Truck outfitters keep asking us for a lockable underbody tool box: something that sits below the bed of a truck or trailer and keeps the driver's tools, straps and chains dry and safe. Plan on 12,000 a year. The body has to be the trade's 24 x 12 x 14 in size (610 wide, 305 deep, 356 high, within 3 mm), because the brackets and the space under the beds are made for it. It stands on two brackets that are sold separately, one under each end, with four bolts of up to 1/2 in through the bottom. Every truck's holes fall somewhere else, so the installer must be free to choose where they go. One person lifts it into place, so keep it under 17 kg empty.

It carries 50 kg spread over the bottom, and potholes treble that. A tool case 380 wide and 200 high has to go in from the front. When the box is open I want a level place, within 5 degrees, that holds 5 kg of tools anywhere on it with nobody helping. Shut, nothing may stick out more than 20 mm from the front, or straps and brush will catch it. Opening and shutting is a one-hand job without tools: 3.5 N m at most, if it's something you twist. People will also force it, locked or not, so it has to take 7 N m. It locks with a key. Expect rain, wheel spray, grit and road salt, but no wading.

We cut, punch, roll, fold, weld, machine and paint in house, and we have regular suppliers for castings, forgings, stampings, extrusions, plastic and rubber mouldings, springs, plating and catalogue hardware.

The designer's answer:

## What the road and the driver ask

- **Floor:** 50 kg is 490 N, or 1,470 N in a pothole.
- **Open door as a shelf:** 5 kg at its outer corner, nearly all on one side's support.
- **Handle:** 3.5 N m in normal use, 7 N m when forced.
- **Water:** spray comes from every side, so I let it past the door gap and drain it before it meets the seal.

## Main choices

| Choice | Options | Result |
|---|---|---|
| Opening | Lid hinged at the top; side door; drop door | Only the drop door makes a level shelf |
| Handle | Fixed T; folding T in a recess | An 11 mm grip with 25 mm of finger room stands 36 mm out, over the 20 allowed. The folding one stands 2 mm proud of its pan |
| Lock | In the handle's shaft; separate | In the shaft, 7 N m at a 6.5 mm plug radius puts 1.1 kN on the wafers. A separate lock can move a bolt that takes the force |
| Shell | One wrap; an L-shaped sheet and a floor | A single wrap with both front edges folded closes round the press brake's punch. An L and a floor with low edges stay open |
| Body metal | Aluminium 2 mm; mild steel 1.5 mm | Aluminium saves about 7 kg but softens beside the long welds. Steel keeps its strength there and still meets the mass limit |

## Sheet thickness

I treat the floor as a plate 610 x 305 resting on its four edges: stress = 0.61 x pressure x (305/t)².

| Sheet | Stress at 1,470 N | Empty box |
|---|---|---|
| 1.2 mm | 311 MPa, over the 235 yield | about 12 kg |
| **1.5 mm** | **199 MPa** | **about 15 kg** |
| 2.0 mm | 112 MPa | about 19 kg, too heavy |

The mass is 1.15 m² of sheet at 11.8 kg/m², or 13.6 kg, plus a little over 1 kg of hardware.

## Gutter, seal and hinge in one narrow strip

Each front edge folds into a border, a jamb, a ledge and a forward lip. This makes a gutter 28 wide and 36 deep round the opening. Water that enters the 3 mm door gap runs round it and out over the sill, past both ends of the hinge.

A clip-on sponge bulb sits on the lip. The shut door squeezes it from 19 to 13.7 mm, or 28%. At 0.06 N/mm over 1,460 mm it pushes back with 88 N, which is 88 x 150/275 = 48 N at the latch.

The piano hinge lies outside the seal, its pin 3 mm in front of the face. The sill's rivets are set from above, 8 mm behind the face, by a tool with a 20 mm nose. The lip therefore starts at 18.2 mm, and the tall bulb spans the rest. Door and sill rivets are staggered by 40 mm so that their heads pass each other.

## Stays that stop the door level

Two 2.5 mm wire ropes, 361 mm between eyes, pull tight at 90 degrees. They act 158 mm from the hinge axis. With 5 kg at an outer corner, one rope carries 49 x 300/158 = 93 N. The off-centre load and the door's own weight bring that to about 120 N. Each rope hangs on shoulder screws in welded brackets.

## A handle that lies down and stays put

The handle is forked over a 12 mm shaft on a cross pin. A sprung collar presses on the fork's flat side when the handle is folded, and on its flat end when it is raised, so it neither rattles nor drops.

The shaft turns in an acetal washer whose sleeve lines the pan's hole. An O-ring lies outside that washer and keeps grit from it. The pan is 2 mm stainless, because its floor alone takes the latch's leverage: 48 N x 57 mm = 2.7 N m.

## Pulling in, and locking

The tongue reaches 15.5 mm behind the top gutter's edge. Its leading corner is bent by 20 degrees, so it rides onto the gutter and draws the door in. Two nuts on the shaft set the squeeze.

A locking cam on the shaft strikes the retainer at both ends of the quarter turn. The key turns an eccentric with 3 mm of throw. Half a turn lifts a slide bar by 6 mm, 5 of them into the cam's notch. At dead centre, force on the bar can't turn the lock back. A forced handle presses the bar sideways against the retainer.

## Materials and processes at 12,000 a year

| Pieces | Material | Process, and what it asks |
|---|---|---|
| Wrapper, sill, ends, door | Mild steel 1.5 | Laser, press brake, weld, powder coat: one bend radius, reliefs at corners |
| Stay anchor | Mild steel 3 | Progressive die: hole clear of the bend, and a left and a right hand for the frame, whose longer feet both run down |
| Retainer | Stainless 1.2 | Progressive die |
| Latch pan | Stainless 2 | Drawn, then pierced and polished: generous radii |
| Locking cam, tongue, slide bar | Mild steel 4, zinc plated | Stamped: play for the plating |
| Shaft | Stainless | Cold headed, thread rolled, milled, drilled: no undercut |
| Handle, collar | Zinc, chromed | Die cast: draft, cored thick places |
| Key cam | Sintered bronze | Pressed: one level; the pores hold oil |
| Seal washer | Acetal | Injection moulded |
| Lock cap | TPE, Shore 65 A | Injection moulded, with a slide for the strap's foot |
| Pan gasket | Closed-cell EPDM foam | Cut on a steel-rule die |
| Collar spring | Stainless spring wire | Coiled |

I buy the piano hinge, door seal, cam lock with keys, stays, closed-end blind rivets, O-ring, pins, screws, nuts and washers.

## Order of assembly

1. Spot weld sill and wrapper at their lap. Weld in the ends with their anchors, grind the seams and caulk the lap.
2. Weld the door's corners and anchors. Powder coat body and door apart.
3. Rivet the opened hinge to the door, then to the sill in wet sealant.
4. Clip on the seal and screw on the stays.
5. Build the latch on the bench: lock, key cam, bar and retainer first, then shaft with handle, locking cam and tongue, and last the cap.
6. Tilt the latch through the door over its gasket and rivet it. Set the tongue.

## Check against the brief

| Target | Verdict |
|---|---|
| 610 x 305 x 356 | Met |
| Under 17 kg | Met, about 15 |
| Bolts wherever the truck needs them | Met: the floor is plain. Drilled edges are bare steel and need paint |
| 50 kg | Met: 66 MPa, 3.6 mm of sag |
| Potholes | To be tested: 199 of 235 MPa by the plate sum |
| Case 380 x 200 | Met: 433 between the stay screws, 239 between the seals, and 213 above the latch's works on the open door |
| Level within 5 degrees | Met: 90 degrees, and 5 off would take 14 mm of rope, though the latch's works stand 52 mm up from the shelf. Whether it may be broken there is still to be asked of the buyer |
| 5 kg on the open door | To be tested. The frame bracket puts 90 N x 44 mm = 4 N m into the jamb. With a 40 mm foot like the door bracket's, that is 265 MPa on the sheet alone, over the 235 yield. The frame bracket's foot therefore runs 60 mm along the jamb, the extra 20 all downward to stay clear of the gutter's corner weld. That leaves 265 x 40/60 = 177 MPa, before ledge and lip spread it |
| 20 mm at the front | Met: the lock cap stands 15.1 out |
| 3.5 N m | To be tested: estimated 1.6 to open, 2.8 to shut. The same test must show that one hand can do it all |
| 7 N m | To be tested. The stop puts 7/0.016 = 440 N on the acetal sleeve, a mean of 19 MPa, but its edge may start to yield at about 8 N m. Locked, the bar takes the force about 15 mm out: 470 N, and yield from about 7.5 N m. If the test marks the sleeve, it needs a stronger plastic |
| Key lock | Met. On the loaded flank the bar holds by only about 3 mm, because the cam's rim curves away |
| Rain, spray, grit, salt | To be tested by spraying, with grit and salt in the water. The lock's head overhangs the recess's rounded edge by 1.5 mm, so the seal under it needs a close look. If it leaks, the lock must sit 1.5 mm lower |
| 12,000 a year | Processes chosen for it; not costed. The sintered key cam needs a new supplier |

One more point is open: a finger has only 8 mm between the folded grip and the recess's lower wall, which is too little for a thick glove. The buyer has yet to say whether drivers will wear them. If so, the wall must move down, and the lock with it.

Please hold the box back until the open door has carried its 5 kg at a corner, and the tests for potholes, handle and water are passed too.

design.py (build123d, millimetres) builds the pieces and their assembly, and ends with product, the parts list, where each made piece names the folder of its shop programs. Its other words: bodies: what moves as one, the first standing still; joins: how the copies of a body hold; joints: a tree, each at 0 in the pose drawn; stops: copies that meet at the end of a range; loops: pins that close a linkage; followers: pushed along until they touch; springs: their two ends; order: each copy with the way it comes from, and how far; show: about six seconds of the product at work; stands: false if it is held, hung or bolted down; mounted: what a wall, door or bench holds; slings: cloth or cord fast to two bodies; in_place: wound, tied or threaded where it sits; limbs: a latch, tab or flap that bends as part of its piece; carries: the load of its use; yearly: how many are made in a year; spec: the ratings, loads, sizes and flows of such a product; turn: leaves its place by turning; aside: pushed off its place meanwhile. Part 1 of 2:

FILE: design.py
"""Steel underbody tool box: a drop door on a piano hinge, shut by a locking, folding T-handle latch."""

import math

from build123d import *


# Body
WIDTH, DEPTH, HEIGHT = 610, 305, 356
BORDER_X, BORDER_Z, BEND_R = 37, 25, 1.5
SHEET = 1.5  # 16 gauge
GUTTER_W, GUTTER_D = 28, 36  # rain gutter round the opening
LAP = 20  # the floor's back edge is turned up, and the back wall laps over it
FIT_UP = 0.5  # weld gap at each corner of the gutter
COAT_ROOM = 0.2  # on holes that the powder coat narrows
OUTER_R = BEND_R + SHEET
OPEN_W, OPEN_H = WIDTH - 2 * BORDER_X, HEIGHT - 2 * BORDER_Z
CLEAR_W, CLEAR_H = OPEN_W - 2 * GUTTER_W, OPEN_H - 2 * GUTTER_W

# Stock piano hinge with 1/2 in knuckles
KNUCKLE, KNUCKLES, KNUCKLE_PLAY = 12.7, 41, 0.4
PIN_D, PIN_CHAMFER, KNUCKLE_BORE, CURL = 3, 0.3, 3.2, 290
LEAF_W, LEAF_NOTCH = 16, 3.5  # from the pin, 1 1/4 in open width
HINGE_L, KNUCKLE_R = KNUCKLE * KNUCKLES - KNUCKLE_PLAY, KNUCKLE_BORE / 2 + SHEET
HINGE_Y, HINGE_Z = -3, BORDER_Z + KNUCKLE_R

# Both leaves are riveted, in staggered rows, so that the heads pass each other
HINGE_RIVET_D, HINGE_RIVET_L, HINGE_HOLE, HINGE_HOLE_Y = 3.2, 10, 3.3, 8
HINGE_RIVET_PITCH, HEEL_RIVETS, SILL_RIVETS = 80, 7, 6
HEEL_RIVET_X, SILL_RIVET_X = ([(k - (rivets - 1) / 2) * HINGE_RIVET_PITCH for k in range(rivets)] for rivets in (HEEL_RIVETS, SILL_RIVETS))

# Door
DOOR_GAP = 3
DOOR_D, DOOR_HEEL_D, CORNER_GAP, DOOR_SWING = 20, 13, 0.2, 90  # a tray whose hinge flange is lower, to pass the seal
DOOR_BOTTOM, DOOR_TOP = HINGE_Z + KNUCKLE_R, HEIGHT - BORDER_Z - DOOR_GAP
DOOR_W, DOOR_H, DOOR_Z = OPEN_W - 2 * DOOR_GAP, DOOR_TOP - DOOR_BOTTOM, (DOOR_BOTTOM + DOOR_TOP) / 2

# Door seal: a tall sponge bulb on a clip, so that the lip stands back and a riveter's 20 mm nose reaches the sill's rivets
BULB_FREE_H, BULB_FREE_W, BULB_WALL = 19, 12, 1.5
BULB_H, BULB_W, BULB_BITE = 14, 16.5, 0.3  # drawn as the shut door squeezes it
CLIP_W, CLIP_SLOT, CLIP_BRIDGE, CLIP_LEG = 7, 1, 3, 12
BULB_Y = SHEET - BULB_BITE + BULB_H / 2
LIP_Y = BULB_Y + BULB_H / 2 + CLIP_BRIDGE

# Stays: wire ropes whose eyes hang on shoulder screws; they are taut when the door is level
ANCHOR_T, ANCHOR_W, ANCHOR_FOOT, ANCHOR_HEAD, ANCHOR_EYE, ANCHOR_HOLE = 3, 40, 40, 20, 16, 6.6
ANCHOR_MORE = 20  # the frame's anchors reach this much further down the jamb, to spread their pull
STAY_X, FRAME_ANCHOR_Z, DOOR_ANCHOR_Z, STAY_BOW = 224, 280, 250, [(119, 179), (74, 127)]
ROPE_D, EYE_D, EYE_HOLE, EYE_T, EYE_L, EYE_DROOP, BARREL_D, BARREL_L = 2.5, 15, 9, 2.5, 28, 36, 5, 11
SHOULDER_D, SHOULDER_L, STAY_THREAD, STAY_THREAD_L = 8, 4, 6, 11
HINGE = Vector(HINGE_Y, HINGE_Z)
FRAME_EYE, DOOR_EYE = Vector(GUTTER_D + ANCHOR_EYE, FRAME_ANCHOR_Z), Vector(SHEET + ANCHOR_EYE, DOOR_ANCHOR_Z)
TAUT = HINGE + (DOOR_EYE - HINGE).rotate(Axis.Z, DOOR_SWING) - FRAME_EYE
FRAME_PULL, DOOR_PULL = TAUT.normalized().rotate(Axis.Z, EYE_DROOP), -TAUT.normalized().rotate(Axis.Z, -DOOR_SWING - EYE_DROOP)

# Latch pan. The latch's origin is the shaft's axis in the face of the flange, with y up and z outward
SHAFT_Z = 261.5
FLANGE_W, FLANGE_TOP, FLANGE_POINT, FLANGE_SLANT, FLANGE_R, POINT_R = 123, 40, -87.5, 25, 14, 10
RECESS_W, RECESS_H, RECESS_D, RECESS_Y, RECESS_R = 92, 68, 21, -11.5, 8
FLOOR_R, RIM_R, PAN_RIVET_D = 4, 3, 4.8
PAN_T, PAN_RIVET_L, PAN_RIVET_HOLE = 2, 12, 5  # the floor alone bears the tongue's leverage
PAN_RIVETS = [(x, y) for x in (-50, 50) for y in (31, -53.5)]
FLOOR_RIVETS = [(x, -37.5) for x in (-31, 31)]
RIVET_D, RIVET_L, RIVET_HOLE = 4, 10, 4.2  # the floor's rivets
GASKET_T, SPACER_D, SPACER_BORE, SPACER_T = 2.4, 12, 6.4, 1.6  # a washer round each rivet sets the gasket's squeeze
CUTOUT_PLAY, CUTOUT_R = 3.5, 19  # the door's cut-out round recess and lock
PAN_Y, PAN_BACK = -SPACER_T - PAN_T, -RECESS_D - PAN_T

# Handle, and the sprung collar that holds it folded or raised
PIVOT_Z, PIVOT_D, PIVOT_L, PIVOT_HOLE, PIVOT_SINK = -5, 5, 20, 5.3, 6.5
FORK_W, FORK_T, FORK_SLOT, FORK_END, FORK_DROP, FORK_R, FORK_EDGE = 20, 14, 12.6, 6, 5, 3.5, 0.8
STEM_D, GRIP_DROP, GRIP_L, GRIP_D, GRIP_END_D = 10, 32, 78, 11, 7.5
CORE_W, CORE_L, CORE_TOP = 4, 68, 1.5  # the grip is cored from behind
STEM_CORE_D, STEM_CORE_L = 3.5, 30.5  # the stem is a tube, to bear the twist; it drains into the grip's open back
DRAFT, HANDLE_SWING = 1.5, 158
COLLAR_D, COLLAR_H, COLLAR_R = 29, 6, 2.5
COLLAR_T, HUB_D, HUB_L = 1.2, 15, 4.4
SPRING_D, SPRING_WIRE, SPRING_COILS, SPRING_FREE = 25, 1.4, 1.25, 24
COLLAR_Z = PIVOT_Z - FORK_T / 2
SPRING_FITTED = COLLAR_Z - COLLAR_T + RECESS_D

# Shaft. It runs in acetal between two plastic thrust faces; these, the O-ring and the works are packed with silicone grease
SHAFT_D, SHAFT_TOP, SHAFT_EDGE = 12, 2, 1
SHAFT_FLANGE_D, SHAFT_FLANGE_T, SHAFT_PLAY = 21, 2, 0.2
WASHER_D, WASHER_T, O_RING = 17, 1.6, 2  # the O-ring lies round the seal washer, which sets its squeeze
BUSH_D, BUSH_L, BUSH_HOLE = 14.5, 1.9, 14.6  # the seal washer's sleeve lines the pan's hole
THRUST_D, THRUST_T, END_FLOAT = 24, 0.5, 0.1  # the cam slides on the flats, and its nut sets the float
THREAD, THREAD_PITCH, FLATS, SHAFT_TIP, NUT_T = 10, 1, 8, -57, 5  # M10 x 1 with two flats
SEAT_L = 2.5  # the flats run on into the full shaft and drive the locking cam there

# Works behind the pan
CAM_T, CAM_R, CAM_Z, CAM_PLAY, CORNER_R = 4, 18, PAN_BACK - THRUST_T - END_FLOAT, 0.2, 2
TONGUE_W, TONGUE_REACH, TONGUE_Z = 25, 57, PAN_Y - GUTTER_D
LEAD_CORNER, LEAD_ANGLE, LEAD_L = 14, 20, 10
BAR_W, BAR_CATCH, BAR_PLAY, BAR_LIFT, NOTCH_PLAY = 12, 5, 0.5, 0.3, 0.8
BAR_NOSE, BAR_HEAD_W, BAR_HEAD_L, BAR_EYE_D, BAR_EYE_PLAY = 6, 28, 6, 27, 0.3
RETAINER_T, RETAINER_W, RETAINER_H, RETAINER_RISE = 1.2, 76, 26, 5
KEY_CAM_D, KEY_CAM_T, KEY_CAM_THROW = 18, 5, 3
NOTCH_Y, RETAINER_Y = BAR_CATCH - CAM_R, -CAM_R - RETAINER_H / 2
BRIDGE = BAR_HEAD_W + 2 * BAR_PLAY - 2 * RETAINER_T

# Lock: a 3/4 in cam lock, 7/8 in long, in the standard 19 x 16 double-D hole
LOCK_Y = -62
LOCK_D, LOCK_FLATS, LOCK_L, LOCK_HEAD_D, LOCK_HEAD_H, LOCK_PLAY = 19, 16, 22, 26, 8, 0.2
PLUG_D, LOCK_TAIL, TAIL_THREAD, TAIL_THREAD_L = 13, 7, 4, 10
KEY_W, KEY_T, KEY_L, KEY_BOW = 7, 2, 20, 22
KEY_CAM_Z, TAIL_Z = -LOCK_L - LOCK_PLAY, -LOCK_L - LOCK_PLAY - KEY_CAM_T
BAR_L, BAR_Y, BAR_Z = NOTCH_Y - LOCK_Y - KEY_CAM_THROW, LOCK_Y - KEY_CAM_THROW, PAN_BACK - BAR_LIFT
BAR_HEAD_Y, BAR_PLANE = BAR_L - BAR_NOSE - BAR_HEAD_L / 2, PAN_Y - BAR_Z + CAM_T / 2

# Lock cap
CAP_D, CAP_H, CAP_LIFT, CAP_CROWN, CAP_EDGE = 31.5, 11.5, 0.3, 0.5, 1
TAB_REACH, TAB_W, TAB_SLANT, TAB_Z, TAB_T = 25.5, 11, 24, 7, 3
PIP, PIP_H, PIP_PITCH, PIP_X, PIP_ROWS = 1.5, 0.7, 3, 17, (6, 4, 2)
STRAP_X, STRAP_W, STRAP_T, STRAP_FOOT = -18, 8, 1.6, 1
CAP_TOP, CAP_BORE = 3, LOCK_HEAD_D - 0.6
PEG_T, PEG_SQUEEZE, BARB, BARB_L = 2.8, 0.4, 0.6, 3  # the strap's peg plugs its slot in the pan
PEG_X = STRAP_X + (STRAP_T - PEG_T) / 2

# Standard parts: diameter of thread or shank, width and height
STAY_NUT, SHAFT_NUT, TONGUE_NUT, LOCK_NUT = (STAY_THREAD, 10, 7), (THREAD, 16, NUT_T), (THREAD, 16, 11.4), (LOCK_D, 22, NUT_T)
STAY_HEAD_D, STAY_HEAD_H, TAIL_HEAD = 13, 5.5, (TAIL_THREAD, 8, 3.1)
TAIL_SCREW_L, TAIL_WASHER_D, TAIL_WASHER_BORE, TAIL_WASHER_T = 8, 9, 4.3, 0.8


def flange(angle, bend, flat, root=None, tip=None):
    """Its angle, the length of its bend, the width of its flat, and the flat's length at root and tip."""
    return angle, bend, flat, root or bend, tip or root or bend


# Round the opening run border, jamb, the gutter's ledge and its lip.
# Bends stop short at the corners and leave a relief for the weld to fill
JAMB, LEDGE, LIP = GUTTER_D - 2 * OUTER_R, GUTTER_W - OUTER_R - BEND_R, GUTTER_D - OUTER_R - LIP_Y
RAIL = [
    flange(90, WIDTH, BORDER_Z - 2 * OUTER_R, WIDTH - 2 * OUTER_R, OPEN_W + 2 * OUTER_R),
    flange(90, OPEN_W + 2 * OUTER_R, JAMB),
    flange(-90, OPEN_W + 2 * OUTER_R, LEDGE, OPEN_W - 2 * BEND_R, CLEAR_W + 2 * OUTER_R),
    flange(-90, CLEAR_W + 2 * OUTER_R, LIP, CLEAR_W + 2 * SHEET),
]
STILE = [
    flange(90, HEIGHT - 2 * OUTER_R, BORDER_X - 2 * OUTER_R, tip=OPEN_H + 2 * OUTER_R),
    flange(90, OPEN_H - 2 * FIT_UP, JAMB),
    flange(-90, OPEN_H - 2 * (BEND_R + FIT_UP), LEDGE, tip=CLEAR_H + 2 * (OUTER_R - FIT_UP)),
    flange(-90, CLEAR_H - 2 * FIT_UP, LIP),
]
TOP, UPSTAND = flange(90, WIDTH, DEPTH - 2 * OUTER_R), flange(90, WIDTH - 2 * (SHEET + CORNER_GAP), LAP - OUTER_R)
BACK_H, FLOOR_D = HEIGHT - OUTER_R - SHEET, DEPTH - SHEET - 2 * OUTER_R
DOOR_RAIL, DOOR_HEEL = (flange(-90, DOOR_W - 2 * OUTER_R, depth - OUTER_R, DOOR_W) for depth in (DOOR_D, DOOR_HEEL_D))
DOOR_STILE = flange(-90, DOOR_H - 2 * OUTER_R, DOOR_D - OUTER_R, DOOR_H - 2 * (SHEET + CORNER_GAP))
UPRIGHT = flange(90, ANCHOR_W, ANCHOR_EYE - 2 * ANCHOR_T, tip=ANCHOR_HEAD)
WING = [flange(90, RETAINER_H, RETAINER_RISE - 3 * RETAINER_T), flange(-90, RETAINER_H, (RETAINER_W - BRIDGE) / 2 - 3 * RETAINER_T)]
LEAD = flange(-LEAD_ANGLE, LEAD_CORNER * math.sqrt(2), LEAD_L, tip=LEAD_L)
LEAD_EDGE = Pos((LEAD_CORNER - TONGUE_W) / 2, TONGUE_REACH - LEAD_CORNER / 2) * Rot(Z=45)

ON, UNDER = (Align.CENTER, Align.CENTER, Align.MIN), (Align.CENTER, Align.CENTER, Align.MAX)
ABOVE, BELOW = (Align.CENTER, Align.MIN), (Align.CENTER, Align.MAX)


def fold(edge, flanges, t=SHEET, r=BEND_R):
    """Flanges folded one from the other. edge lies in the middle of the sheet, with x along its edge and y outward."""
    with BuildPart() as row:
        for angle, bend, flat, root, tip in flanges:
            centre = Pos(Z=math.copysign(r + t / 2, angle))
            with BuildSketch(Plane(edge * Rot(X=90))):
                Rectangle(bend, t)
            revolve(axis=Axis((edge * centre).position, edge.x_axis.direction * angle), revolution_arc=abs(angle))
            edge = edge * centre * Rot(X=angle) * centre.inverse()
            with BuildSketch(Plane(edge)):
                Polygon((-root / 2, 0), (root / 2, 0), (tip / 2, flat), (-tip / 2, flat), align=None)
            extrude(amount=t / 2, both=True)
            edge = edge * Pos(Y=flat)
    return row.part


def double_d(d, flats):
    with BuildSketch() as shape:
        Circle(d / 2)
        Rectangle(flats, d, mode=Mode.INTERSECT)
    return shape.sketch


def ring(outside, bore, height):
    with BuildPart() as part:
        Cylinder(outside / 2, height, align=ON)
        Hole(bore / 2)
    return part.part


def make_wrapper():
    """Back and top, with the rail over the door."""
    with BuildPart() as wrapper:
        with Locations((0, DEPTH - SHEET / 2, SHEET)):
            Box(WIDTH, SHEET, BACK_H, align=ON)
        add(fold(Pos(0, DEPTH - SHEET / 2, HEIGHT - OUTER_R) * Rot(X=90), [TOP, *RAIL]))
    return wrapper.part


def make_sill():
    """Sill and floor are one sheet. The installer drills the floor to suit the truck's brackets."""
    with BuildPart() as sill:
        with BuildSketch(), Locations((0, OUTER_R)):
            Rectangle(WIDTH, FLOOR_D, align=ABOVE)
        extrude(amount=SHEET)
        add(fold(Pos(0, OUTER_R, SHEET / 2) * Rot(Z=180), RAIL))
        add(fold(Pos(0, OUTER_R + FLOOR_D, SHEET / 2), [UPSTAND]))
        with Locations([(x, HINGE_HOLE_Y, BORDER_Z) for x in SILL_RIVET_X]):
            Hole((HINGE_HOLE + COAT_ROOM) / 2, SHEET)
    return sill.part


def end_wall():
    with BuildSketch() as wall:
        with Locations((0, -OUTER_R)):
            Rectangle(HEIGHT - 2 * SHEET, DEPTH - OUTER_R - SHEET, align=BELOW)
        fillet(wall.vertices(), BEND_R)
    return wall.sketch


def make_end_panel():
    """Lies on its outer face, with the front at y = 0."""
    with BuildPart() as end:
        extrude(end_wall(), SHEET)
        add(fold(Pos(0, -OUTER_R, SHEET / 2), STILE))
    return end.part


def latch_cutout(hole):
    """Five-sided, with a hole at each rivet."""
    corner, lock, r = Vector(RECESS_W / 2 - RECESS_R, RECESS_Y - RECESS_H / 2 + RECESS_R), Vector(0, LOCK_Y), RECESS_R + CUTOUT_PLAY
    out = (corner - lock).normalized().rotate(Axis.Z, -math.degrees(math.acos((CUTOUT_R - r) / (corner - lock).length)))
    low, high = lock + out * CUTOUT_R, corner + out * r
    with BuildSketch() as cutout:
        with Locations((0, RECESS_Y)):
            RectangleRounded(RECESS_W + 2 * CUTOUT_PLAY, RECESS_H + 2 * CUTOUT_PLAY, r)
        with Locations(lock):
            Circle(CUTOUT_R)
        Polygon((-low.X, low.Y), low, high, (-high.X, high.Y), align=None)
        with Locations(PAN_RIVETS):
            Circle(hole / 2)
    return cutout.sketch


def door_face():
    with BuildSketch() as face:
        Rectangle(DOOR_W - 2 * OUTER_R, DOOR_H - 2 * OUTER_R)
        with Locations((0, SHAFT_Z - DOOR_Z)):
            add(latch_cutout(PAN_RIVET_HOLE + COAT_ROOM), mode=Mode.SUBTRACT)
    return face.sketch


def make_door():
    """A tray with its face at z = 0. Its corners are welded shut; the beads are left out"""
    with BuildPart() as door:
        extrude(door_face(), -SHEET)
        for turn, rail in ((0, DOOR_RAIL), (180, DOOR_HEEL)):
            add(fold(Rot(Z=turn) * Pos(0, DOOR_H / 2 - OUTER_R, -SHEET / 2), [rail]))
            add(fold(Rot(Z=turn + 90) * Pos(0, DOOR_W / 2 - OUTER_R, -SHEET / 2), [DOOR_STILE]))
        with Locations(Plane.XZ.offset(DOOR_H / 2)), Locations([(x, -HINGE_HOLE_Y) for x in HEEL_RIVET_X]):
            Hole((HINGE_HOLE + COAT_ROOM) / 2, SHEET)
    return door.part


def leaf(knuckles, places):
    """The pin's axis is x; the leaf lies under it and runs toward +y."""
    with BuildPart() as part:
        with BuildSketch(Plane.XY.offset(-KNUCKLE_R)):
            with Locations((0, LEAF_NOTCH)):
                Rectangle(HINGE_L, LEAF_W - LEAF_NOTCH, align=ABOVE)
            with GridLocations(2 * KNUCKLE, 0, knuckles, 1):
                Rectangle(KNUCKLE - KNUCKLE_PLAY, LEAF_NOTCH, align=ABOVE)
            with Locations([(x, HINGE_HOLE_Y - HINGE_Y) for x in places]):
                Circle(HINGE_HOLE / 2, mode=Mode.SUBTRACT)
        extrude(amount=SHEET)
        revolve(part.faces().group_by(Axis.Y)[0], -Axis.X, CURL)
    return part.part


def make_frame_leaf():
    return leaf(KNUCKLES // 2 + 1, SILL_RIVET_X)


def make_door_leaf():
    return leaf(KNUCKLES // 2, HEEL_RIVET_X)


def make_hinge_pin():
    with BuildPart() as pin:
        Cylinder(PIN_D / 2, HINGE_L, rotation=(0, 90, 0))
        chamfer(pin.edges().filter_by(GeomType.CIRCLE), PIN_CHAMFER)
    return pin.part


def seal(clear):
    """Mitred at both ends; the opening lies toward -y. The clip's steel core and fins are left out"""
    with BuildPart() as part:
        with BuildSketch(Plane.YZ):
            SlotOverall(BULB_W, BULB_H)
            Rectangle(CLIP_W, BULB_H / 2 + CLIP_BRIDGE + CLIP_LEG, align=BELOW)
            with Locations((0, -BULB_H / 2 - CLIP_BRIDGE)):
                Rectangle(CLIP_SLOT, CLIP_LEG, align=BELOW, mode=Mode.SUBTRACT)
            SlotOverall(BULB_W - 2 * BULB_WALL, BULB_H - 2 * BULB_WALL, mode=Mode.SUBTRACT)
        extrude(amount=clear / 2 + BULB_W, both=True)
        for side in (-1, 1):
            split(bisect_by=Plane((side * (clear + SHEET) / 2, 0, 0), z_dir=(-side, 1, 0)))
    return part.part


def make_long_seal():
    return seal(CLEAR_W)


def make_short_seal():
    return seal(CLEAR_H)


def anchor_foot(longer=0):
    """Longer toward +x (1), toward -x (-1) or neither (0); the longer end stands back from the bend, which would tear it."""
    with BuildSketch() as foot:
        with Locations((0, -2 * ANCHOR_T)):
            Rectangle(ANCHOR_W, ANCHOR_FOOT - 2 * ANCHOR_T, align=BELOW)
        if longer:
            with Locations((longer * ANCHOR_MORE / 2, -4 * ANCHOR_T)):
                Rectangle(ANCHOR_W + ANCHOR_MORE, ANCHOR_FOOT - 4 * ANCHOR_T, align=BELOW)
        fillet(foot.vertices().sort_by(Axis.Y)[:-2], CORNER_R)
    return foot.sketch


def stay_anchor(longer=0):
    """The foot lies on z = 0 and runs toward -y; the screw's shoulder bears on y = 0."""
    with BuildPart() as anchor:
        extrude(anchor_foot(longer), ANCHOR_T)
        add(fold(Pos(0, -2 * ANCHOR_T, ANCHOR_T / 2), [UPRIGHT], ANCHOR_T, ANCHOR_T))
        with Locations(Pos(Z=ANCHOR_EYE) * Rot(X=90)):
            Cylinder(ANCHOR_HEAD / 2, ANCHOR_T, align=ON)
            Hole(ANCHOR_HOLE / 2)
    return anchor.part


def make_stay_anchor():
    """The door's."""
    return stay_anchor()


def make_left_anchor():
    """The frame's, on the left as one faces the door; its -x end points down."""
    return stay_anchor(-1)


def make_right_anchor():
    """The frame's, on the right; its +x end points down."""
    return stay_anchor(1)


def make_stay_eye():
    with BuildPart() as eye:
        Cylinder(EYE_D / 2, EYE_T)
        Box(EYE_L - BARREL_L, BARREL_D, EYE_T, align=(Align.MIN, Align.CENTER, Align.CENTER))
        with Locations(Pos(X=EYE_L) * Rot(Y=90)):
            Cylinder(BARREL_D / 2, BARREL_L + 1, align=UNDER)
            Hole(ROPE_D / 2, BARREL_L)
        Hole(EYE_HOLE / 2)
    return eye.part


def make_stay_rope():
    """As it bows behind the shut door; pulled straight, it spans the eyes of the level door."""
    start, end = FRAME_EYE + FRAME_PULL * EYE_L, DOOR_EYE + DOOR_PULL * EYE_L
    with BuildPart() as rope:
        with BuildLine() as path:
            Line(start - FRAME_PULL * BARREL_L, start)
            Spline(start, *STAY_BOW, end, tangents=(FRAME_PULL, -DOOR_PULL), tangent_scalars=(1, 1))
            Line(end, end - DOOR_PULL * BARREL_L)
        with BuildSketch(Plane(start - FRAME_PULL * BARREL_L, z_dir=FRAME_PULL)):
            Circle(ROPE_D / 2)
        sweep(path=path.wire())
    return rope.part


def flange_outline():
    half = FLANGE_W / 2
    shoulder = FLANGE_POINT + half * math.tan(math.radians(FLANGE_SLANT))
    with BuildSketch() as outline:
        Polygon((0, FLANGE_POINT), (half, shoulder), (half, FLANGE_TOP), (-half, FLANGE_TOP), (-half, shoulder), align=None)
        fillet(outline.vertices().sort_by(Axis.Y)[1:], FLANGE_R)
        fillet(outline.vertices().sort_by(Axis.Y)[0], POINT_R)
    return outline.sketch

def pan_form(outline, skin):
    """A plate from which the recess hangs: the pan's face with no skin, its back with one of PAN_T."""
    with BuildPart() as form:
        extrude(Pos(Z=-skin) * outline, RECESS_D + skin)
        with BuildSketch(Plane.XY.offset(-skin)), Locations((0, RECESS_Y)):
            RectangleRounded(RECESS_W + 2 * skin, RECESS_H + 2 * skin, RECESS_R + skin)
        extrude(amount=-RECESS_D)
        fillet(form.faces().filter_by(Plane.XY).sort_by(Axis.Z)[1].inner_wires()[0].edges(), RIM_R + PAN_T - skin)
        fillet(form.edges().group_by(Axis.Z)[0], FLOOR_R + skin)
    return form.part

def pan_holes():
    with BuildSketch() as holes:
        Circle(BUSH_HOLE / 2)
        with Locations(PAN_RIVETS):
            Circle(PAN_RIVET_HOLE / 2)
        with Locations(FLOOR_RIVETS):
            Circle(RIVET_HOLE / 2)
        with Locations((0, LOCK_Y)):
            add(double_d(LOCK_D + LOCK_PLAY, LOCK_FLATS + LOCK_PLAY))
        with Locations((PEG_X, LOCK_Y)):
            Rectangle(PEG_T - PEG_SQUEEZE, STRAP_W - PEG_SQUEEZE)
    return holes.sketch


def make_pan():
    with BuildPart() as pan:
        add(pan_form(flange_outline(), PAN_T))
        add(pan_form(flange_outline(), 0), mode=Mode.SUBTRACT)
        extrude(pan_holes(), PAN_BACK, mode=Mode.SUBTRACT)
    return pan.part


def make_pan_gasket():
    with BuildPart() as gasket:
        with BuildSketch():
            add(flange_outline())
            add(latch_cutout(SPACER_D), mode=Mode.SUBTRACT)
        extrude(amount=-GASKET_T)
    return gasket.part


def stem_core():
    with BuildPart() as core:
        with BuildSketch(Plane.XZ.offset(STEM_CORE_L)):
            Circle(STEM_CORE_D / 2)
        extrude(amount=-STEM_CORE_L, taper=-DRAFT)
    return core.part


def handle_casting():
    """The pivot is the x axis, and the die parts at z = 0."""
    end = (GRIP_L - GRIP_END_D) / 2
    with BuildPart() as handle:
        with BuildSketch(), Locations((0, -FORK_DROP)):
            Circle(FORK_W / 2)
            Rectangle(FORK_W, FORK_DROP + FORK_END, align=ABOVE)
        extrude(amount=FORK_T / 2, both=True, taper=DRAFT)
        fillet(handle.edges().filter_by(Axis.X).filter_by(lambda e: abs(e.center().Z) > 1), FORK_R)
        fillet(handle.edges().filter_by(lambda e: abs(e.center().Z) > FORK_T / 2 - 0.1 and e.center().Y < 0), FORK_EDGE)
        with Locations(Rot(X=90)):
            Cylinder(STEM_D / 2, GRIP_DROP, align=ON)
        with BuildSketch(Plane((0, -GRIP_DROP, 0))):
            with BuildLine():
                barrel = ThreePointArc((-end, GRIP_END_D / 2), (0, GRIP_D / 2), (end, GRIP_END_D / 2))
                TangentArc(barrel @ 1, (GRIP_L / 2, 0), tangent=barrel % 1)
                TangentArc(barrel @ 0, (-GRIP_L / 2, 0), tangent=-(barrel % 0))
                Line((-GRIP_L / 2, 0), (GRIP_L / 2, 0))
            make_face()
        revolve(axis=Axis((0, -GRIP_DROP, 0), (1, 0, 0)))
        with BuildSketch():
            SlotCenterPoint((0, FORK_END), (0, -FORK_DROP), FORK_SLOT)
        extrude(amount=FORK_T, both=True, taper=-DRAFT, mode=Mode.SUBTRACT)
        with BuildPart(mode=Mode.SUBTRACT) as core:
            with BuildSketch(Plane((0, -GRIP_DROP, CORE_TOP))):
                SlotOverall(CORE_L, CORE_W)
            extrude(amount=-FORK_T, taper=-2 * DRAFT)
            fillet(core.edges().group_by(Axis.Z)[-1], CORE_W / 4)
        add(stem_core(), mode=Mode.SUBTRACT)
    return handle.part


def make_handle():
    with BuildPart() as handle:
        add(handle_casting())
        with Locations([Rot(Y=turn) * Pos(Z=FORK_W / 2) for turn in (-90, 90)]):
            CounterSinkHole(PIVOT_HOLE / 2, PIVOT_SINK / 2, FORK_W / 2, 90)
    return handle.part


def make_shaft():
    """Stands about the latch's origin."""
    with BuildPart() as shaft:
        with Locations((0, 0, CAM_Z - SEAT_L)):
            Cylinder(SHAFT_D / 2, SHAFT_TOP - CAM_Z + SEAT_L, align=ON)
            Cylinder(THREAD / 2, CAM_Z - SEAT_L - SHAFT_TIP, align=UNDER)
        fillet(shaft.edges().sort_by(Axis.Z)[-1], SHAFT_EDGE)
        with Locations((0, 0, WASHER_T - RECESS_D)):
            Cylinder(SHAFT_FLANGE_D / 2, SHAFT_FLANGE_T, align=ON)
        with Locations((0, 0, PAN_BACK)), GridLocations(FLATS + THREAD, 0, 2, 1):
            Box(THREAD, SHAFT_D, PAN_BACK - SHAFT_TIP, align=UNDER, mode=Mode.SUBTRACT)
        with Locations(Pos(Z=PIVOT_Z) * Rot(Y=90)):
            Hole(PIVOT_D / 2)
    return shaft.part


def make_collar():
    """A cup whose hub guides it on the shaft."""
    with BuildPart() as collar:
        with BuildSketch(Plane.XY.offset(-COLLAR_H)):
            Circle(COLLAR_D / 2)
        extrude(amount=COLLAR_H, taper=DRAFT)
        fillet(collar.edges().sort_by(Axis.Z)[-1], COLLAR_R)
        offset(amount=-COLLAR_T, openings=collar.faces().sort_by(Axis.Z)[0])
        with BuildSketch(Plane.XY.offset(-HUB_L)):
            Circle(HUB_D / 2)
        extrude(amount=HUB_L - COLLAR_T, taper=-DRAFT)
        fillet(collar.edges(Select.LAST).sort_by(Axis.Z)[-1], COLLAR_T / 2)
        with BuildSketch():
            Circle((SHAFT_D + SHAFT_PLAY) / 2)
        extrude(amount=-COLLAR_H, taper=-DRAFT / 2, mode=Mode.SUBTRACT)
    return collar.part


def make_collar_spring():
    """Its coils are drawn as a tube"""
    return ring(SPRING_D, SPRING_D - 2 * SPRING_WIRE, SPRING_FITTED)


def make_seal_washer():
    """The thrust face under the shaft's flange; its sleeve is the shaft's bush."""
    with BuildPart() as washer:
        Cylinder(WASHER_D / 2, WASHER_T, align=ON)
        Cylinder(BUSH_D / 2, BUSH_L, align=UNDER)
        Hole((SHAFT_D + SHAFT_PLAY) / 2)
    return washer.part


def make_locking_cam():
    """Its two corners strike the retainer a quarter turn apart; the slide bar enters its square notch."""
    with BuildPart() as cam:
        with BuildSketch() as outline:
            Circle(CAM_R)
            Rectangle(CAM_R, CAM_R, align=Align.MIN)
            Rectangle(CAM_R, CAM_R, align=Align.MAX)
            fillet(outline.vertices().filter_by(lambda v: v.X * v.Y > 1), CORNER_R)
            with Locations((0, NOTCH_Y + NOTCH_PLAY)):
                Rectangle(BAR_W + 2 * NOTCH_PLAY, CAM_R, align=BELOW, mode=Mode.SUBTRACT)
            fillet(outline.vertices().sort_by_distance((0, NOTCH_Y, 0))[:4], CORNER_R / 2)
            add(double_d(SHAFT_D + CAM_PLAY, FLATS + CAM_PLAY), mode=Mode.SUBTRACT)
        extrude(amount=-CAM_T)
    return cam.part


def tongue_blade():
    with BuildSketch() as blade:
        Circle(TONGUE_W / 2)
        Rectangle(TONGUE_W, TONGUE_REACH, align=ABOVE)
        leading, trailing = blade.vertices().group_by(Axis.Y)[-1].sort_by(Axis.X)
        chamfer(leading, LEAD_CORNER)
        fillet(blade.vertices().sort_by_distance(trailing)[0], CORNER_R)
        add(double_d(THREAD + CAM_PLAY, FLATS + CAM_PLAY), mode=Mode.SUBTRACT)
    return blade.sketch


def make_tongue():
    """Its bent corner rides onto the gutter and draws the door against the seal."""
    with BuildPart() as tongue:
        extrude(tongue_blade(), -CAM_T)
        add(fold(LEAD_EDGE * Pos(Z=-CAM_T / 2), [LEAD], CAM_T, CAM_T))
    return tongue.part


def make_slide_bar():
    """A connecting rod: the key cam turns in its eye, its crosshead runs in the retainer, and its square nose is the bolt."""
    with BuildPart() as bar:
        with BuildSketch() as outline:
            Circle(BAR_EYE_D / 2)
            Rectangle(BAR_W, BAR_L, align=ABOVE)
            with Locations((0, BAR_HEAD_Y)):
                RectangleRounded(BAR_HEAD_W, BAR_HEAD_L, CORNER_R)
            fillet(outline.vertices().filter_by(lambda v: math.isclose(abs(v.X), BAR_W / 2)), CORNER_R / 2)
            Circle((KEY_CAM_D + BAR_EYE_PLAY) / 2, mode=Mode.SUBTRACT)
        extrude(amount=-CAM_T)
    return bar.part


def make_retainer():
    """A hat section with its wings against z = 0."""
    with BuildPart() as retainer:
        with Locations((0, 0, -RETAINER_RISE)):
            Box(BRIDGE, RETAINER_H, RETAINER_T, align=UNDER)
        for turn in (-90, 90):
            add(fold(Rot(Z=turn) * Pos(0, BRIDGE / 2, -RETAINER_RISE - RETAINER_T / 2), WING, RETAINER_T, RETAINER_T))
        fillet(retainer.edges().filter_by(Axis.Z).filter_by(lambda e: abs(e.center().X) > BAR_HEAD_W), CORNER_R)
        with Locations([(x, y - RETAINER_Y) for x, y in FLOOR_RIVETS]):
            Hole(RIVET_HOLE / 2)
    return retainer.part


def make_key_cam():
    """An eccentric: half a turn drives the slide bar in or draws it out, and holds it at dead centre."""
    with BuildPart() as cam:
        with BuildSketch():
            with Locations((0, -KEY_CAM_THROW)):
                Circle(KEY_CAM_D / 2)
            RectangleRounded(LOCK_TAIL + CAM_PLAY, LOCK_TAIL + CAM_PLAY, CORNER_R / 2, mode=Mode.SUBTRACT)
        extrude(amount=-KEY_CAM_T)
    return cam.part


def make_lock_cap():
    """Grips the lock's head; its strap is the hinge, and is barbed into the pan."""
    rim, bore, roof, lean = CAP_D / 2, CAP_BORE / 2, CAP_H - CAP_TOP, math.tan(math.radians(DRAFT))
    root = rim * math.sin(math.radians(TAB_SLANT))
    root_w = TAB_W / 2 + (TAB_REACH - root) * math.tan(math.radians(TAB_SLANT))
    outer, inner, peg = STRAP_X - STRAP_T / 2, STRAP_X + STRAP_T / 2, PEG_X - PEG_T / 2
    with BuildPart() as cap:
        with BuildSketch(Plane.XZ) as cup:
            with BuildLine():
                inside = Polyline((0, roof), (bore, roof), (bore + lean * roof, CAP_LIFT))
                outside = Polyline(inside @ 1, (rim - lean * TAB_Z, CAP_LIFT), (rim, TAB_Z), (rim - lean * CAP_TOP, CAP_H - CAP_CROWN))
                TangentArc((0, CAP_H), outside @ 1, tangent=(1, 0))
                Line((0, CAP_H), inside @ 0)
            make_face()
            fillet(cup.vertices().sort_by(Axis.Y)[-2], CAP_EDGE)
        revolve(axis=Axis.Z)
        with BuildSketch(Plane.XY.offset(TAB_Z)) as tab:
            Polygon((root, -root_w), (TAB_REACH, -TAB_W / 2), (TAB_REACH, TAB_W / 2), (root, root_w), align=None)
            fillet(tab.vertices().group_by(Axis.X)[-1], CAP_EDGE)
            Circle(LOCK_HEAD_D / 2, mode=Mode.SUBTRACT)
        extrude(amount=TAB_T)
        for column, rows in enumerate(PIP_ROWS):
            with Locations((PIP_X + column * PIP_PITCH, 0, TAB_Z + TAB_T)), GridLocations(0, PIP_PITCH, 1, rows):
                Box(PIP, PIP, PIP_H, align=ON)
        with BuildSketch(Plane.XZ) as strap:
            with Locations((outer, TAB_Z + TAB_T)):
                Rectangle(-outer - LOCK_HEAD_D / 2, TAB_T, align=(Align.MIN, Align.MAX))
                Rectangle(STRAP_T, TAB_Z + TAB_T, align=(Align.MIN, Align.MAX))
            fillet(strap.vertices().sort_by_distance((outer, CAP_H, 0))[0], TAB_T)
            with Locations((inner, 0)):
                Rectangle(PEG_T + BARB, STRAP_FOOT, align=(Align.MAX, Align.MIN))
                Rectangle(PEG_T, PAN_T, align=Align.MAX)
            Polygon((peg - BARB, -PAN_T), (peg + 2 * BARB, -PAN_T - BARB_L), (inner, -PAN_T - BARB_L), (inner, -PAN_T), align=None)
        extrude(amount=STRAP_W / 2, both=True)
    return cap.part


def make_lock_body():
    with BuildPart() as body:
        Cylinder(LOCK_HEAD_D / 2, LOCK_HEAD_H, align=ON)
        fillet(body.edges().sort_by(Axis.Z)[-1], CORNER_R)
        extrude(double_d(LOCK_D, LOCK_FLATS), -LOCK_L)
        Hole((PLUG_D + LOCK_PLAY) / 2)
    return body.part


def make_lock_plug():
    with BuildPart() as plug:
        with Locations((0, 0, KEY_CAM_Z)):
            Cylinder(PLUG_D / 2, LOCK_HEAD_H - KEY_CAM_Z, align=ON)
        with BuildSketch(Plane.XY.offset(KEY_CAM_Z)):
            RectangleRounded(LOCK_TAIL, LOCK_TAIL, CORNER_R / 2)
        extrude(amount=LOCK_PLAY - KEY_CAM_T)
        with Locations((0, 0, LOCK_HEAD_H)):
            Box(KEY_T + LOCK_PLAY, KEY_W + LOCK_PLAY, KEY_L, align=UNDER, mode=Mode.SUBTRACT)
        with Locations(Pos(Z=TAIL_Z) * Rot(X=180)):
            Hole(TAIL_THREAD / 2, TAIL_THREAD_L)
    return plug.part


def make_key():
    with BuildPart() as key:
        with BuildSketch():
            Circle(KEY_BOW / 2)
            Rectangle(KEY_W, KEY_BOW / 2 + KEY_L, align=BELOW)
            with Locations((0, KEY_BOW / 4)):
                Circle(KEY_BOW / 8, mode=Mode.SUBTRACT)
        extrude(amount=KEY_T)
    return key.part


def nut(d, across, height):
    with BuildPart() as part:
        with BuildSketch():
            RegularPolygon(across / 2, 6, major_radius=False)
            Circle(d / 2, mode=Mode.SUBTRACT)
        extrude(amount=height)
    return part.part


def screw(d, head_d, head_h, length):
    with BuildPart() as part:
        Cylinder(head_d / 2, head_h, align=ON)
        fillet(part.edges().sort_by(Axis.Z)[-1], 0.9 * head_h)
        Cylinder(d / 2, length, align=UNDER)
    return part.part


def make_stay_screw():
    """Its shoulder bears on z = 0."""
    with BuildPart() as part:
        Cylinder(SHOULDER_D / 2, SHOULDER_L, align=ON)
        Cylinder(STAY_THREAD / 2, STAY_THREAD_L, align=UNDER)
        with Locations((0, 0, SHOULDER_L)):
            Cylinder(STAY_HEAD_D / 2, STAY_HEAD_H, align=ON)
    return part.part


def blind_rivet(d, length, grip):
    """As set: a dome head on z = 0, the bulb behind the grip, and the closed end."""
    with BuildPart() as rivet:
        with BuildSketch(Plane.XZ):
            with BuildLine():
                body = Polyline((0.95 * d, 0.1 * d), (0.95 * d, 0), (d / 2, 0), (d / 2, -grip), (0.7 * d, -grip), (0.7 * d, -grip - 0.4 * d),
                                (d / 2, -grip - 0.6 * d), (d / 2, 0.4 * d - length), (0, 0.4 * d - length), (0, -d / 4), (0.3 * d, -d / 4), (0.3 * d, 0.3 * d))
                TangentArc(body @ 1, body @ 0, tangent=(1, 0))
            make_face()
        revolve(axis=Axis.Z)
    return rivet.part


if __name__ == "__main__":
    latch = Pos(0, PAN_Y, SHAFT_Z) * Rot(X=90)
    lock = latch * Pos(Y=LOCK_Y)
    hinge = Pos(0, HINGE_Y, HINGE_Z)
    front = Pos(0, BULB_Y, HEIGHT / 2) * Rot(X=90)
    stays = [Pos(X=side * STAY_X) * Plane.YZ.location for side in (-1, 1)]
    anchors = [Pos(side * (STAY_X + SHOULDER_L / 2), GUTTER_D, FRAME_ANCHOR_Z) * Rot(-90, 0, 90 * side) for side in (-1, 1)]
    anchors += [Pos(side * (STAY_X - SHOULDER_L / 2), SHEET, DOOR_ANCHOR_Z) * Rot(-90, 0, -90 * side) for side in (-1, 1)]
    pivots = [place * Pos(Z=ANCHOR_EYE) * Rot(X=90) for place in anchors]
    eyes = [place * Plane(at, x_dir=pull, z_dir=(0, 0, 1)).location for at, pull in ((FRAME_EYE, FRAME_PULL), (DOOR_EYE, DOOR_PULL)) for place in stays]
    end_panel, long_seal, short_seal, key = make_end_panel(), make_long_seal(), make_short_seal(), make_key()
    anchor, eye, rope = make_stay_anchor(), make_stay_eye(), make_stay_rope()
    hinge_rivet, floor_rivet = blind_rivet(HINGE_RIVET_D, HINGE_RIVET_L, 2 * SHEET), blind_rivet(RIVET_D, RIVET_L, PAN_T + RETAINER_T)
    pan_rivet, spacer = blind_rivet(PAN_RIVET_D, PAN_RIVET_L, SHEET - PAN_Y), ring(SPACER_D, SPACER_BORE, SPACER_T)
    hinge_rivets = [Pos(x, HINGE_HOLE_Y, DOOR_BOTTOM - SHEET) * Rot(Y=180) for x in HEEL_RIVET_X]
    hinge_rivets += [Pos(x, HINGE_HOLE_Y, BORDER_Z + SHEET) for x in SILL_RIVET_X]
    stay_screw, stay_nut, shaft_nut = make_stay_screw(), nut(*STAY_NUT), nut(*SHAFT_NUT)
    tail = lock * Pos(Z=TAIL_Z) * Rot(X=180)

    assembly = Compound(children=[
        Location() * make_wrapper(),  # Wrapper-1
        Location() * make_sill(),  # Sill-1
        *[Pos(side * WIDTH / 2, 0, HEIGHT / 2) * Rot(0, -90 * side, 180) * end_panel for side in (-1, 1)],  # End panel
        Pos(Z=DOOR_Z) * Rot(X=90) * make_door(),  # Door-1
        hinge * make_frame_leaf(),  # Frame leaf-1
        hinge * Rot(Y=180) * make_door_leaf(),  # Door leaf-1
        hinge * make_hinge_pin(),  # Hinge pin-1
        *[place * hinge_rivet for place in hinge_rivets],  # Hinge rivet
        *[front * Rot(Z=turn) * Pos(Y=(CLEAR_H + SHEET) / 2) * long_seal for turn in (0, 180)],  # Long seal
        *[front * Rot(Z=turn) * Pos(Y=(CLEAR_W + SHEET) / 2) * short_seal for turn in (90, 270)],  # Short seal
        anchors[0] * make_left_anchor(),  # Left anchor-1
        anchors[1] * make_right_anchor(),  # Right anchor-1
        *[place * anchor for place in anchors[2:]],  # Stay anchor
        *[place * eye for place in eyes],  # Stay eye
        *[place * rope for place in stays],  # Stay rope
        *[place * Rot(X=180) * stay_screw for place in pivots],  # Stay screw
        *[place * Pos(Z=ANCHOR_T) * stay_nut for place in pivots],  # Stay nut
        latch * make_pan(),  # Pan-1
        latch * Pos(Z=-PAN_T) * make_pan_gasket(),  # Pan gasket-1
        *[latch * Pos(x, y, PAN_Y) * spacer for x, y in PAN_RIVETS],  # Pan spacer
        *[latch * Pos(x, y) * pan_rivet for x, y in PAN_RIVETS],  # Pan rivet
        latch * Pos(0, RETAINER_Y, PAN_BACK) * make_retainer(),  # Retainer-1
        *[latch * Pos(x, y, -RECESS_D) * floor_rivet for x, y in FLOOR_RIVETS],  # Retainer rivet
        latch * Pos(0, BAR_Y, BAR_Z) * make_slide_bar(),  # Slide bar-1
        latch * make_shaft(),  # Shaft-1
        latch * Pos(Z=-RECESS_D) * make_seal_washer(),  # Seal washer-1
        latch * Pos(Z=WASHER_T / 2 - RECESS_D) * Torus((WASHER_D + O_RING) / 2, O_RING / 2),  # Shaft O-ring-1
        latch * Pos(Z=PAN_BACK - THRUST_T) * ring(THRUST_D, SHAFT_D + SHAFT_PLAY, THRUST_T),  # Thrust washer-1
        latch * Pos(Z=-RECESS_D) * make_collar_spring(),  # Collar spring-1
        latch * Pos(Z=COLLAR_Z) * make_collar(),  # Collar-1
        latch * Pos(Z=PIVOT_Z) * make_handle(),  # Handle-1
        latch * Pos(-PIVOT_L / 2, 0, PIVOT_Z) * Rot(Y=90) * ring(PIVOT_D, 0.6 * PIVOT_D, PIVOT_L),  # Pivot pin-1
        latch * Pos(Z=CAM_Z) * make_locking_cam(),  # Locking cam-1

        latch * Pos(Z=TONGUE_Z) * make_tongue(),  # Tongue-1
        *[latch * Pos(Z=z) * Rot(X=180) * shaft_nut for z in (CAM_Z - CAM_T, TONGUE_Z + NUT_T)],  # Shaft nut
        latch * Pos(Z=TONGUE_Z - CAM_T) * Rot(X=180) * nut(*TONGUE_NUT),  # Tongue nut-1
        lock * make_lock_body(),  # Lock body-1
        lock * make_lock_plug(),  # Lock plug-1
        lock * Pos(Z=-PAN_T) * Rot(X=180) * nut(*LOCK_NUT),  # Lock nut-1
        lock * Pos(Z=KEY_CAM_Z) * make_key_cam(),  # Key cam-1

        tail * ring(TAIL_WASHER_D, TAIL_WASHER_BORE, TAIL_WASHER_T),  # Key cam washer-1
        tail * Pos(Z=TAIL_WASHER_T) * screw(*TAIL_HEAD, TAIL_SCREW_L),  # Key cam screw-1
        lock * make_lock_cap(),  # Lock cap-1
        *[Pos(side * KEY_BOW, DEPTH / 2, SHEET) * key for side in (-1, 1)],  # Key
    ])


def made(folder, material, finish, **more):
    return {"folder": folder, "material": material, "finish": finish, **more}


def bought(name, material, finish, **more):
    return {"bought": name, "material": material, "finish": finish, **more}


def thread(male, d, pitch, start, end):
    return [{"male": male, "d": d, "pitch": pitch, "from": [0, 0, start], "to": [0, 0, end]}]


def copies(piece, last, first=1):
    return [f"{piece}-{k}" for k in range(first, last + 1)]


def joint(name, kind, on, moves, at, axis, **more):
    return {"name": name, "type": kind, "on": on, "moves": moves, "at": at, "axis": axis, **more}


def put(way, travel, *names):
    """One step for each, all from the same side."""
    return [{"put": [name], "from": way, "travel": travel} for name in names]


STEEL, STAINLESS, BRIGHT, ZINC = "mild steel S235", "stainless steel 304", "stainless steel", "zinc steel"
SPRING_STEEL, ACETAL, BRONZE = "stainless spring steel 301", "acetal (POM)", "sintered bronze"
BLACK = "black paint"  # a textured powder coat
FRONT, BACK, UP, DOWN = [0, -1, 0], [0, 1, 0], [0, 0, 1], [0, 0, -1]
DOOR_RIVETS, FRAME_RIVETS = copies("Hinge rivet", HEEL_RIVETS), copies("Hinge rivet", HEEL_RIVETS + SILL_RIVETS, HEEL_RIVETS + 1)
FRAME_ANCHORS, DOOR_ANCHORS = ["Left anchor-1", "Right anchor-1"], copies("Stay anchor", 2)
BARE_DOOR = ["Door-1", "Door leaf-1", *DOOR_RIVETS, *DOOR_ANCHORS, *[f"Stay {part}-{k}" for part in ("screw", "nut") for k in (3, 4)]]
SPACERS = copies("Pan spacer", 4)
EYES = [(1, "box", -1, FRAME_EYE), (2, "box", 1, FRAME_EYE), (3, "door", -1, DOOR_EYE), (4, "door", 1, DOOR_EYE)]
LOCK = "wafer cam lock 19 x 22, sealed under its head, half turn, key out at both ends"
PIANO_HINGE = f"stainless piano hinge {2 * LEAF_W} x {SHEET} x {HINGE_L:.0f}, {PIN_D} mm pin staked in, punched for {HINGE_RIVET_D} rivets"
TRIM = f"clip-on door seal for 1 to 2 mm sheet, EPDM sponge bulb {BULB_FREE_H} x {BULB_FREE_W} on a steel-cored clip with fins, 0.06 N/mm at 30%"

# The hinge is opened for the door's rivets, and the door for the sill's rivets and the seal; what swings away is shifted aside
HINGE_OPEN = {name: [0, -2 * LEAF_W, 0] for name in ("Frame leaf-1", "Hinge pin-1")}
DOOR_OPEN = {name: [0, -DOOR_H, 0] for name in BARE_DOOR + copies("Stay eye", 4, 3)}

product = {
    "name": "Underbody tool box",
    "yearly": 12000,
    "pieces": {
        "Wrapper": made("wrapper", STEEL, BLACK),
        "Sill": made("sill", STEEL, BLACK),
        "End panel": made("end_panel", STEEL, BLACK),
        "Door": made("door", STEEL, BLACK),
        "Left anchor": made("left_anchor", STEEL, BLACK),
        "Right anchor": made("right_anchor", STEEL, BLACK),
        "Stay anchor": made("stay_anchor", STEEL, BLACK),
        "Pan": made("pan", STAINLESS, BRIGHT),
        "Pan gasket": made("pan_gasket", "foam", "black rubber"),  # closed-cell EPDM, drawn free
        "Retainer": made("retainer", STAINLESS, BRIGHT),
        "Slide bar": made("slide_bar", STEEL, ZINC),
        "Shaft": made("shaft", STAINLESS, BRIGHT, threads=thread(True, THREAD, THREAD_PITCH, CAM_Z - SEAT_L - THREAD_PITCH, SHAFT_TIP)),
        "Seal washer": made("seal_washer", ACETAL, "black plastic"),
        "Collar spring": made("collar_spring", SPRING_STEEL, BRIGHT),
        "Collar": made("collar", "zinc", "chrome"),
        "Handle": made("handle", "zinc", "chrome"),
        "Locking cam": made("locking_cam", STEEL, ZINC),
        "Tongue": made("tongue", STEEL, ZINC),
        "Key cam": made("key_cam", BRONZE, "bronze"),
        "Lock cap": made("lock_cap", "TPE", "black plastic"),  # Shore 65 A
        "Frame leaf": bought(PIANO_HINGE, STAINLESS, BRIGHT),
        "Door leaf": bought(PIANO_HINGE, STAINLESS, BRIGHT),
        "Hinge pin": bought(PIANO_HINGE, STAINLESS, BRIGHT),
        "Long seal": bought(f"{TRIM}, mitred for a side of {CLEAR_W}", "foam", "black rubber"),
        "Short seal": bought(f"{TRIM}, mitred for a side of {CLEAR_H}", "foam", "black rubber"),
        "Hinge rivet": bought(f"closed-end blind rivet ISO 16585 {HINGE_RIVET_D} x {HINGE_RIVET_L}", STAINLESS, BRIGHT, set=True),
        "Retainer rivet": bought("closed-end blind rivet ISO 16585 4 x 10", STAINLESS, BRIGHT, set=True),
        "Pan rivet": bought("closed-end blind rivet ISO 16585 4.8 x 12", STAINLESS, BRIGHT, set=True),
        "Pan spacer": {"bought": "ISO7089 M6", "material": STAINLESS, "finish": BRIGHT},
        "Stay rope": bought(f"stainless wire rope 2.5 mm, 7 x 19, {TAUT.length:.0f} between eyes", "wire rope", BRIGHT),
        "Stay eye": bought("crimp eyelet 9 mm for 2.5 mm rope", STAINLESS, BRIGHT),
        "Stay screw": bought("socket shoulder screw 8 x 4, M6 x 11", STAINLESS, BRIGHT, threads=thread(True, STAY_THREAD, 1, 0, -STAY_THREAD_L)),
        "Stay nut": {"bought": "ISO7040 M6"},
        "Shaft O-ring": {"bought": "ORING 17x2", "material": "rubber EPDM"},
        "Thrust washer": bought("nylon shim washer M12, 24 x 0.5", "PA6", "white plastic"),
        "Pivot pin": bought("spring pin ISO 8752 5 x 20", STAINLESS, BRIGHT),
        "Shaft nut": {"bought": "ISO4035 M10x1"},  # in fine pitch: ISO 8675
        "Tongue nut": {"bought": "ISO10511 M10x1"},  # in fine pitch: ISO 10512
        "Lock body": bought(LOCK, "zinc", "chrome", threads=thread(True, LOCK_D, 1, 0, -LOCK_L)),
        "Lock plug": bought(LOCK, "zinc", "chrome", threads=thread(False, TAIL_THREAD, 0.7, TAIL_Z, TAIL_Z + TAIL_THREAD_L)),
        "Lock nut": bought("cam lock nut M19 x 1", STEEL, ZINC, threads=thread(False, LOCK_D, 1, 0, NUT_T)),
        "Key cam washer": {"bought": "ISO7089 M4"},
        "Key cam screw": {"bought": "ISO7045 M4x8"},
        "Key": bought("key of the cam lock", "brass C260", "chrome"),
    },
    "bodies": {
        "box": ["Wrapper-1"],
        "door": [*BARE_DOOR, "Pan-1", "Pan gasket-1", *SPACERS, *copies("Pan rivet", 4), "Retainer-1", *copies("Retainer rivet", 2),
                 "Seal washer-1", "Thrust washer-1", "Collar spring-1", "Lock body-1", "Lock nut-1", "Lock cap-1"],
        "shaft": ["Shaft-1", "Shaft O-ring-1", "Pivot pin-1", "Locking cam-1", "Tongue-1", *copies("Shaft nut", 2), "Tongue nut-1"],
        "handle": ["Handle-1"],
        "collar": ["Collar-1"],
        "plug": ["Lock plug-1", "Key cam-1", "Key cam washer-1", "Key cam screw-1"],
        "bar": ["Slide bar-1"],
        **{f"eye {k}": [f"Stay eye-{k}", f"Stay rope-{k}"] for k in (1, 2)},
        **{f"eye {k}": [f"Stay eye-{k}"] for k in (3, 4)},
    },
    "joins": [
        ["Sill-1", "Wrapper-1", "weld"],  # the lap is spot welded, and its lower edge is caulked with seam sealer
        # Continuous MIG seams also fill the corner reliefs, and are ground flush before coating; no bead is drawn
        *[[end, other, "weld"] for end in copies("End panel", 2) for other in ("Wrapper-1", "Sill-1")],
        *[[anchor, sheet, "weld"] for anchor, sheet in zip(FRAME_ANCHORS + DOOR_ANCHORS, ("End panel-1", "End panel-2", "Door-1", "Door-1"))],
        # A blind rivet's bulb is pulled up by its mandrel from the head's side
        *[[rivet, "Door-1", "stake"] for rivet in DOOR_RIVETS + copies("Pan rivet", 4)],
        *[[rivet, "Sill-1", "stake"] for rivet in FRAME_RIVETS],
        *[[rivet, "Retainer-1", "stake"] for rivet in copies("Retainer rivet", 2)],
        # The leaf and its rivets are set wet in polyurethane sealant, which shuts the sill's holes from above; it is not drawn
        ["Frame leaf-1", "Sill-1", "glue"],
        *[[long, short, "glue"] for long in copies("Long seal", 2) for short in copies("Short seal", 2)],
        *[[seal, lip, "clamp"] for seal, lip in zip(copies("Long seal", 2) + copies("Short seal", 2), ("Wrapper-1", "Sill-1", "End panel-1", "End panel-2"))],
        *[[eye, rope, "crimp"] for eye, rope in zip(copies("Stay eye", 4), 2 * copies("Stay rope", 2))],
        ["Pivot pin-1", "Shaft-1", "press"],  # a slotted pin, 0.5 oversize when free, drawn closed at its fitted size
        # All three take thread locker: the shaft nut is run up and eased a tenth of a turn, the others are screwed tight
        ["Shaft nut-1", "Shaft-1", "glue"], ["Lock nut-1", "Lock body-1", "glue"], ["Key cam screw-1", "Lock plug-1", "glue"],
        ["Lock cap-1", "Pan-1", "snap"],
        *[[key, "Sill-1", "rests"] for key in copies("Key", 2)],
    ],
    "joints": [
        # A hand only swings the door: shut, the tongue holds it, and level, it hangs on the stays
        joint("door", "hinge", "box", "door", [0, HINGE_Y, HINGE_Z], [1, 0, 0], range=[0, DOOR_SWING], after={"lift": 90, "turn": 90}, holds_by="hand"),
        joint("turn", "hinge", "door", "shaft", [0, 0, SHAFT_Z], BACK, range=[0, 90], after={"lift": 90}, holds_by=["Shaft O-ring-1", "Pan-1"]),
        joint("lift", "hinge", "shaft", "handle", [0, PAN_Y - PIVOT_Z, SHAFT_Z], [-1, 0, 0], range=[0, HANDLE_SWING], holds_by=["Collar-1", "Handle-1"]),
        joint("collar", "slide", "shaft", "collar", [0, PAN_Y - COLLAR_Z, SHAFT_Z], BACK, range=[FORK_END - FORK_T / 2, 1]),
        joint("key", "hinge", "door", "plug", [0, 0, SHAFT_Z + LOCK_Y], FRONT, range=[0, 180], after={"cap": 90}, holds_by=["Lock plug-1", "Lock body-1"]),
        # As the key turns back, the bar rocks its nose off the flank that a tried handle leaves pressed on it
        joint("bar", "turn-slide", "door", "bar", [0, BAR_PLANE, SHAFT_Z + BAR_Y + BAR_HEAD_Y], UP, about=FRONT, range=[0, 2 * KEY_CAM_THROW]),
        *[joint(f"eye {k}", "hinge", body, f"eye {k}", [side * STAY_X, at.X, at.Y], [1, 0, 0], slack=True) for k, body, side, at in EYES],
    ],
    "loops": [{"between": ["bar", "plug"], "at": [0, BAR_PLANE, SHAFT_Z + BAR_Y], "axis": FRONT}],
    "followers": [{"joint": "collar", "between": ["Collar-1", "Handle-1"], "toward": -1}],
    "stops": [
        *[{"joint": "turn", "at": angle, "between": ["Locking cam-1", "Retainer-1"]} for angle in (0, 90)],
        {"joint": "lift", "at": HANDLE_SWING, "between": ["Handle-1", "Pan-1"]},
    ],
    "springs": [{"copy": "Collar spring-1", "from": ["door", [0, PAN_Y + RECESS_D, SHAFT_Z]],
                 "to": ["collar", [0, PAN_Y + RECESS_D - SPRING_FITTED, SHAFT_Z]]}],
    "slings": [["Stay rope-1", "eye 1", "eye 3"], ["Stay rope-2", "eye 2", "eye 4"]],
    # The strap bends along its length, further than this, and springs back unless a finger or the key holds the cap aside
    "limbs": [{"name": "cap", "of": "Lock cap-1", "box": [[STRAP_X - STRAP_T, -CAP_D, 2 * STRAP_FOOT], [TAB_REACH + 1, CAP_D, CAP_H + 1]],
               "at": [STRAP_X, PAN_Y - 2 * STRAP_FOOT, SHAFT_Z + LOCK_Y], "axis": DOWN, "range": [0, 90]}],
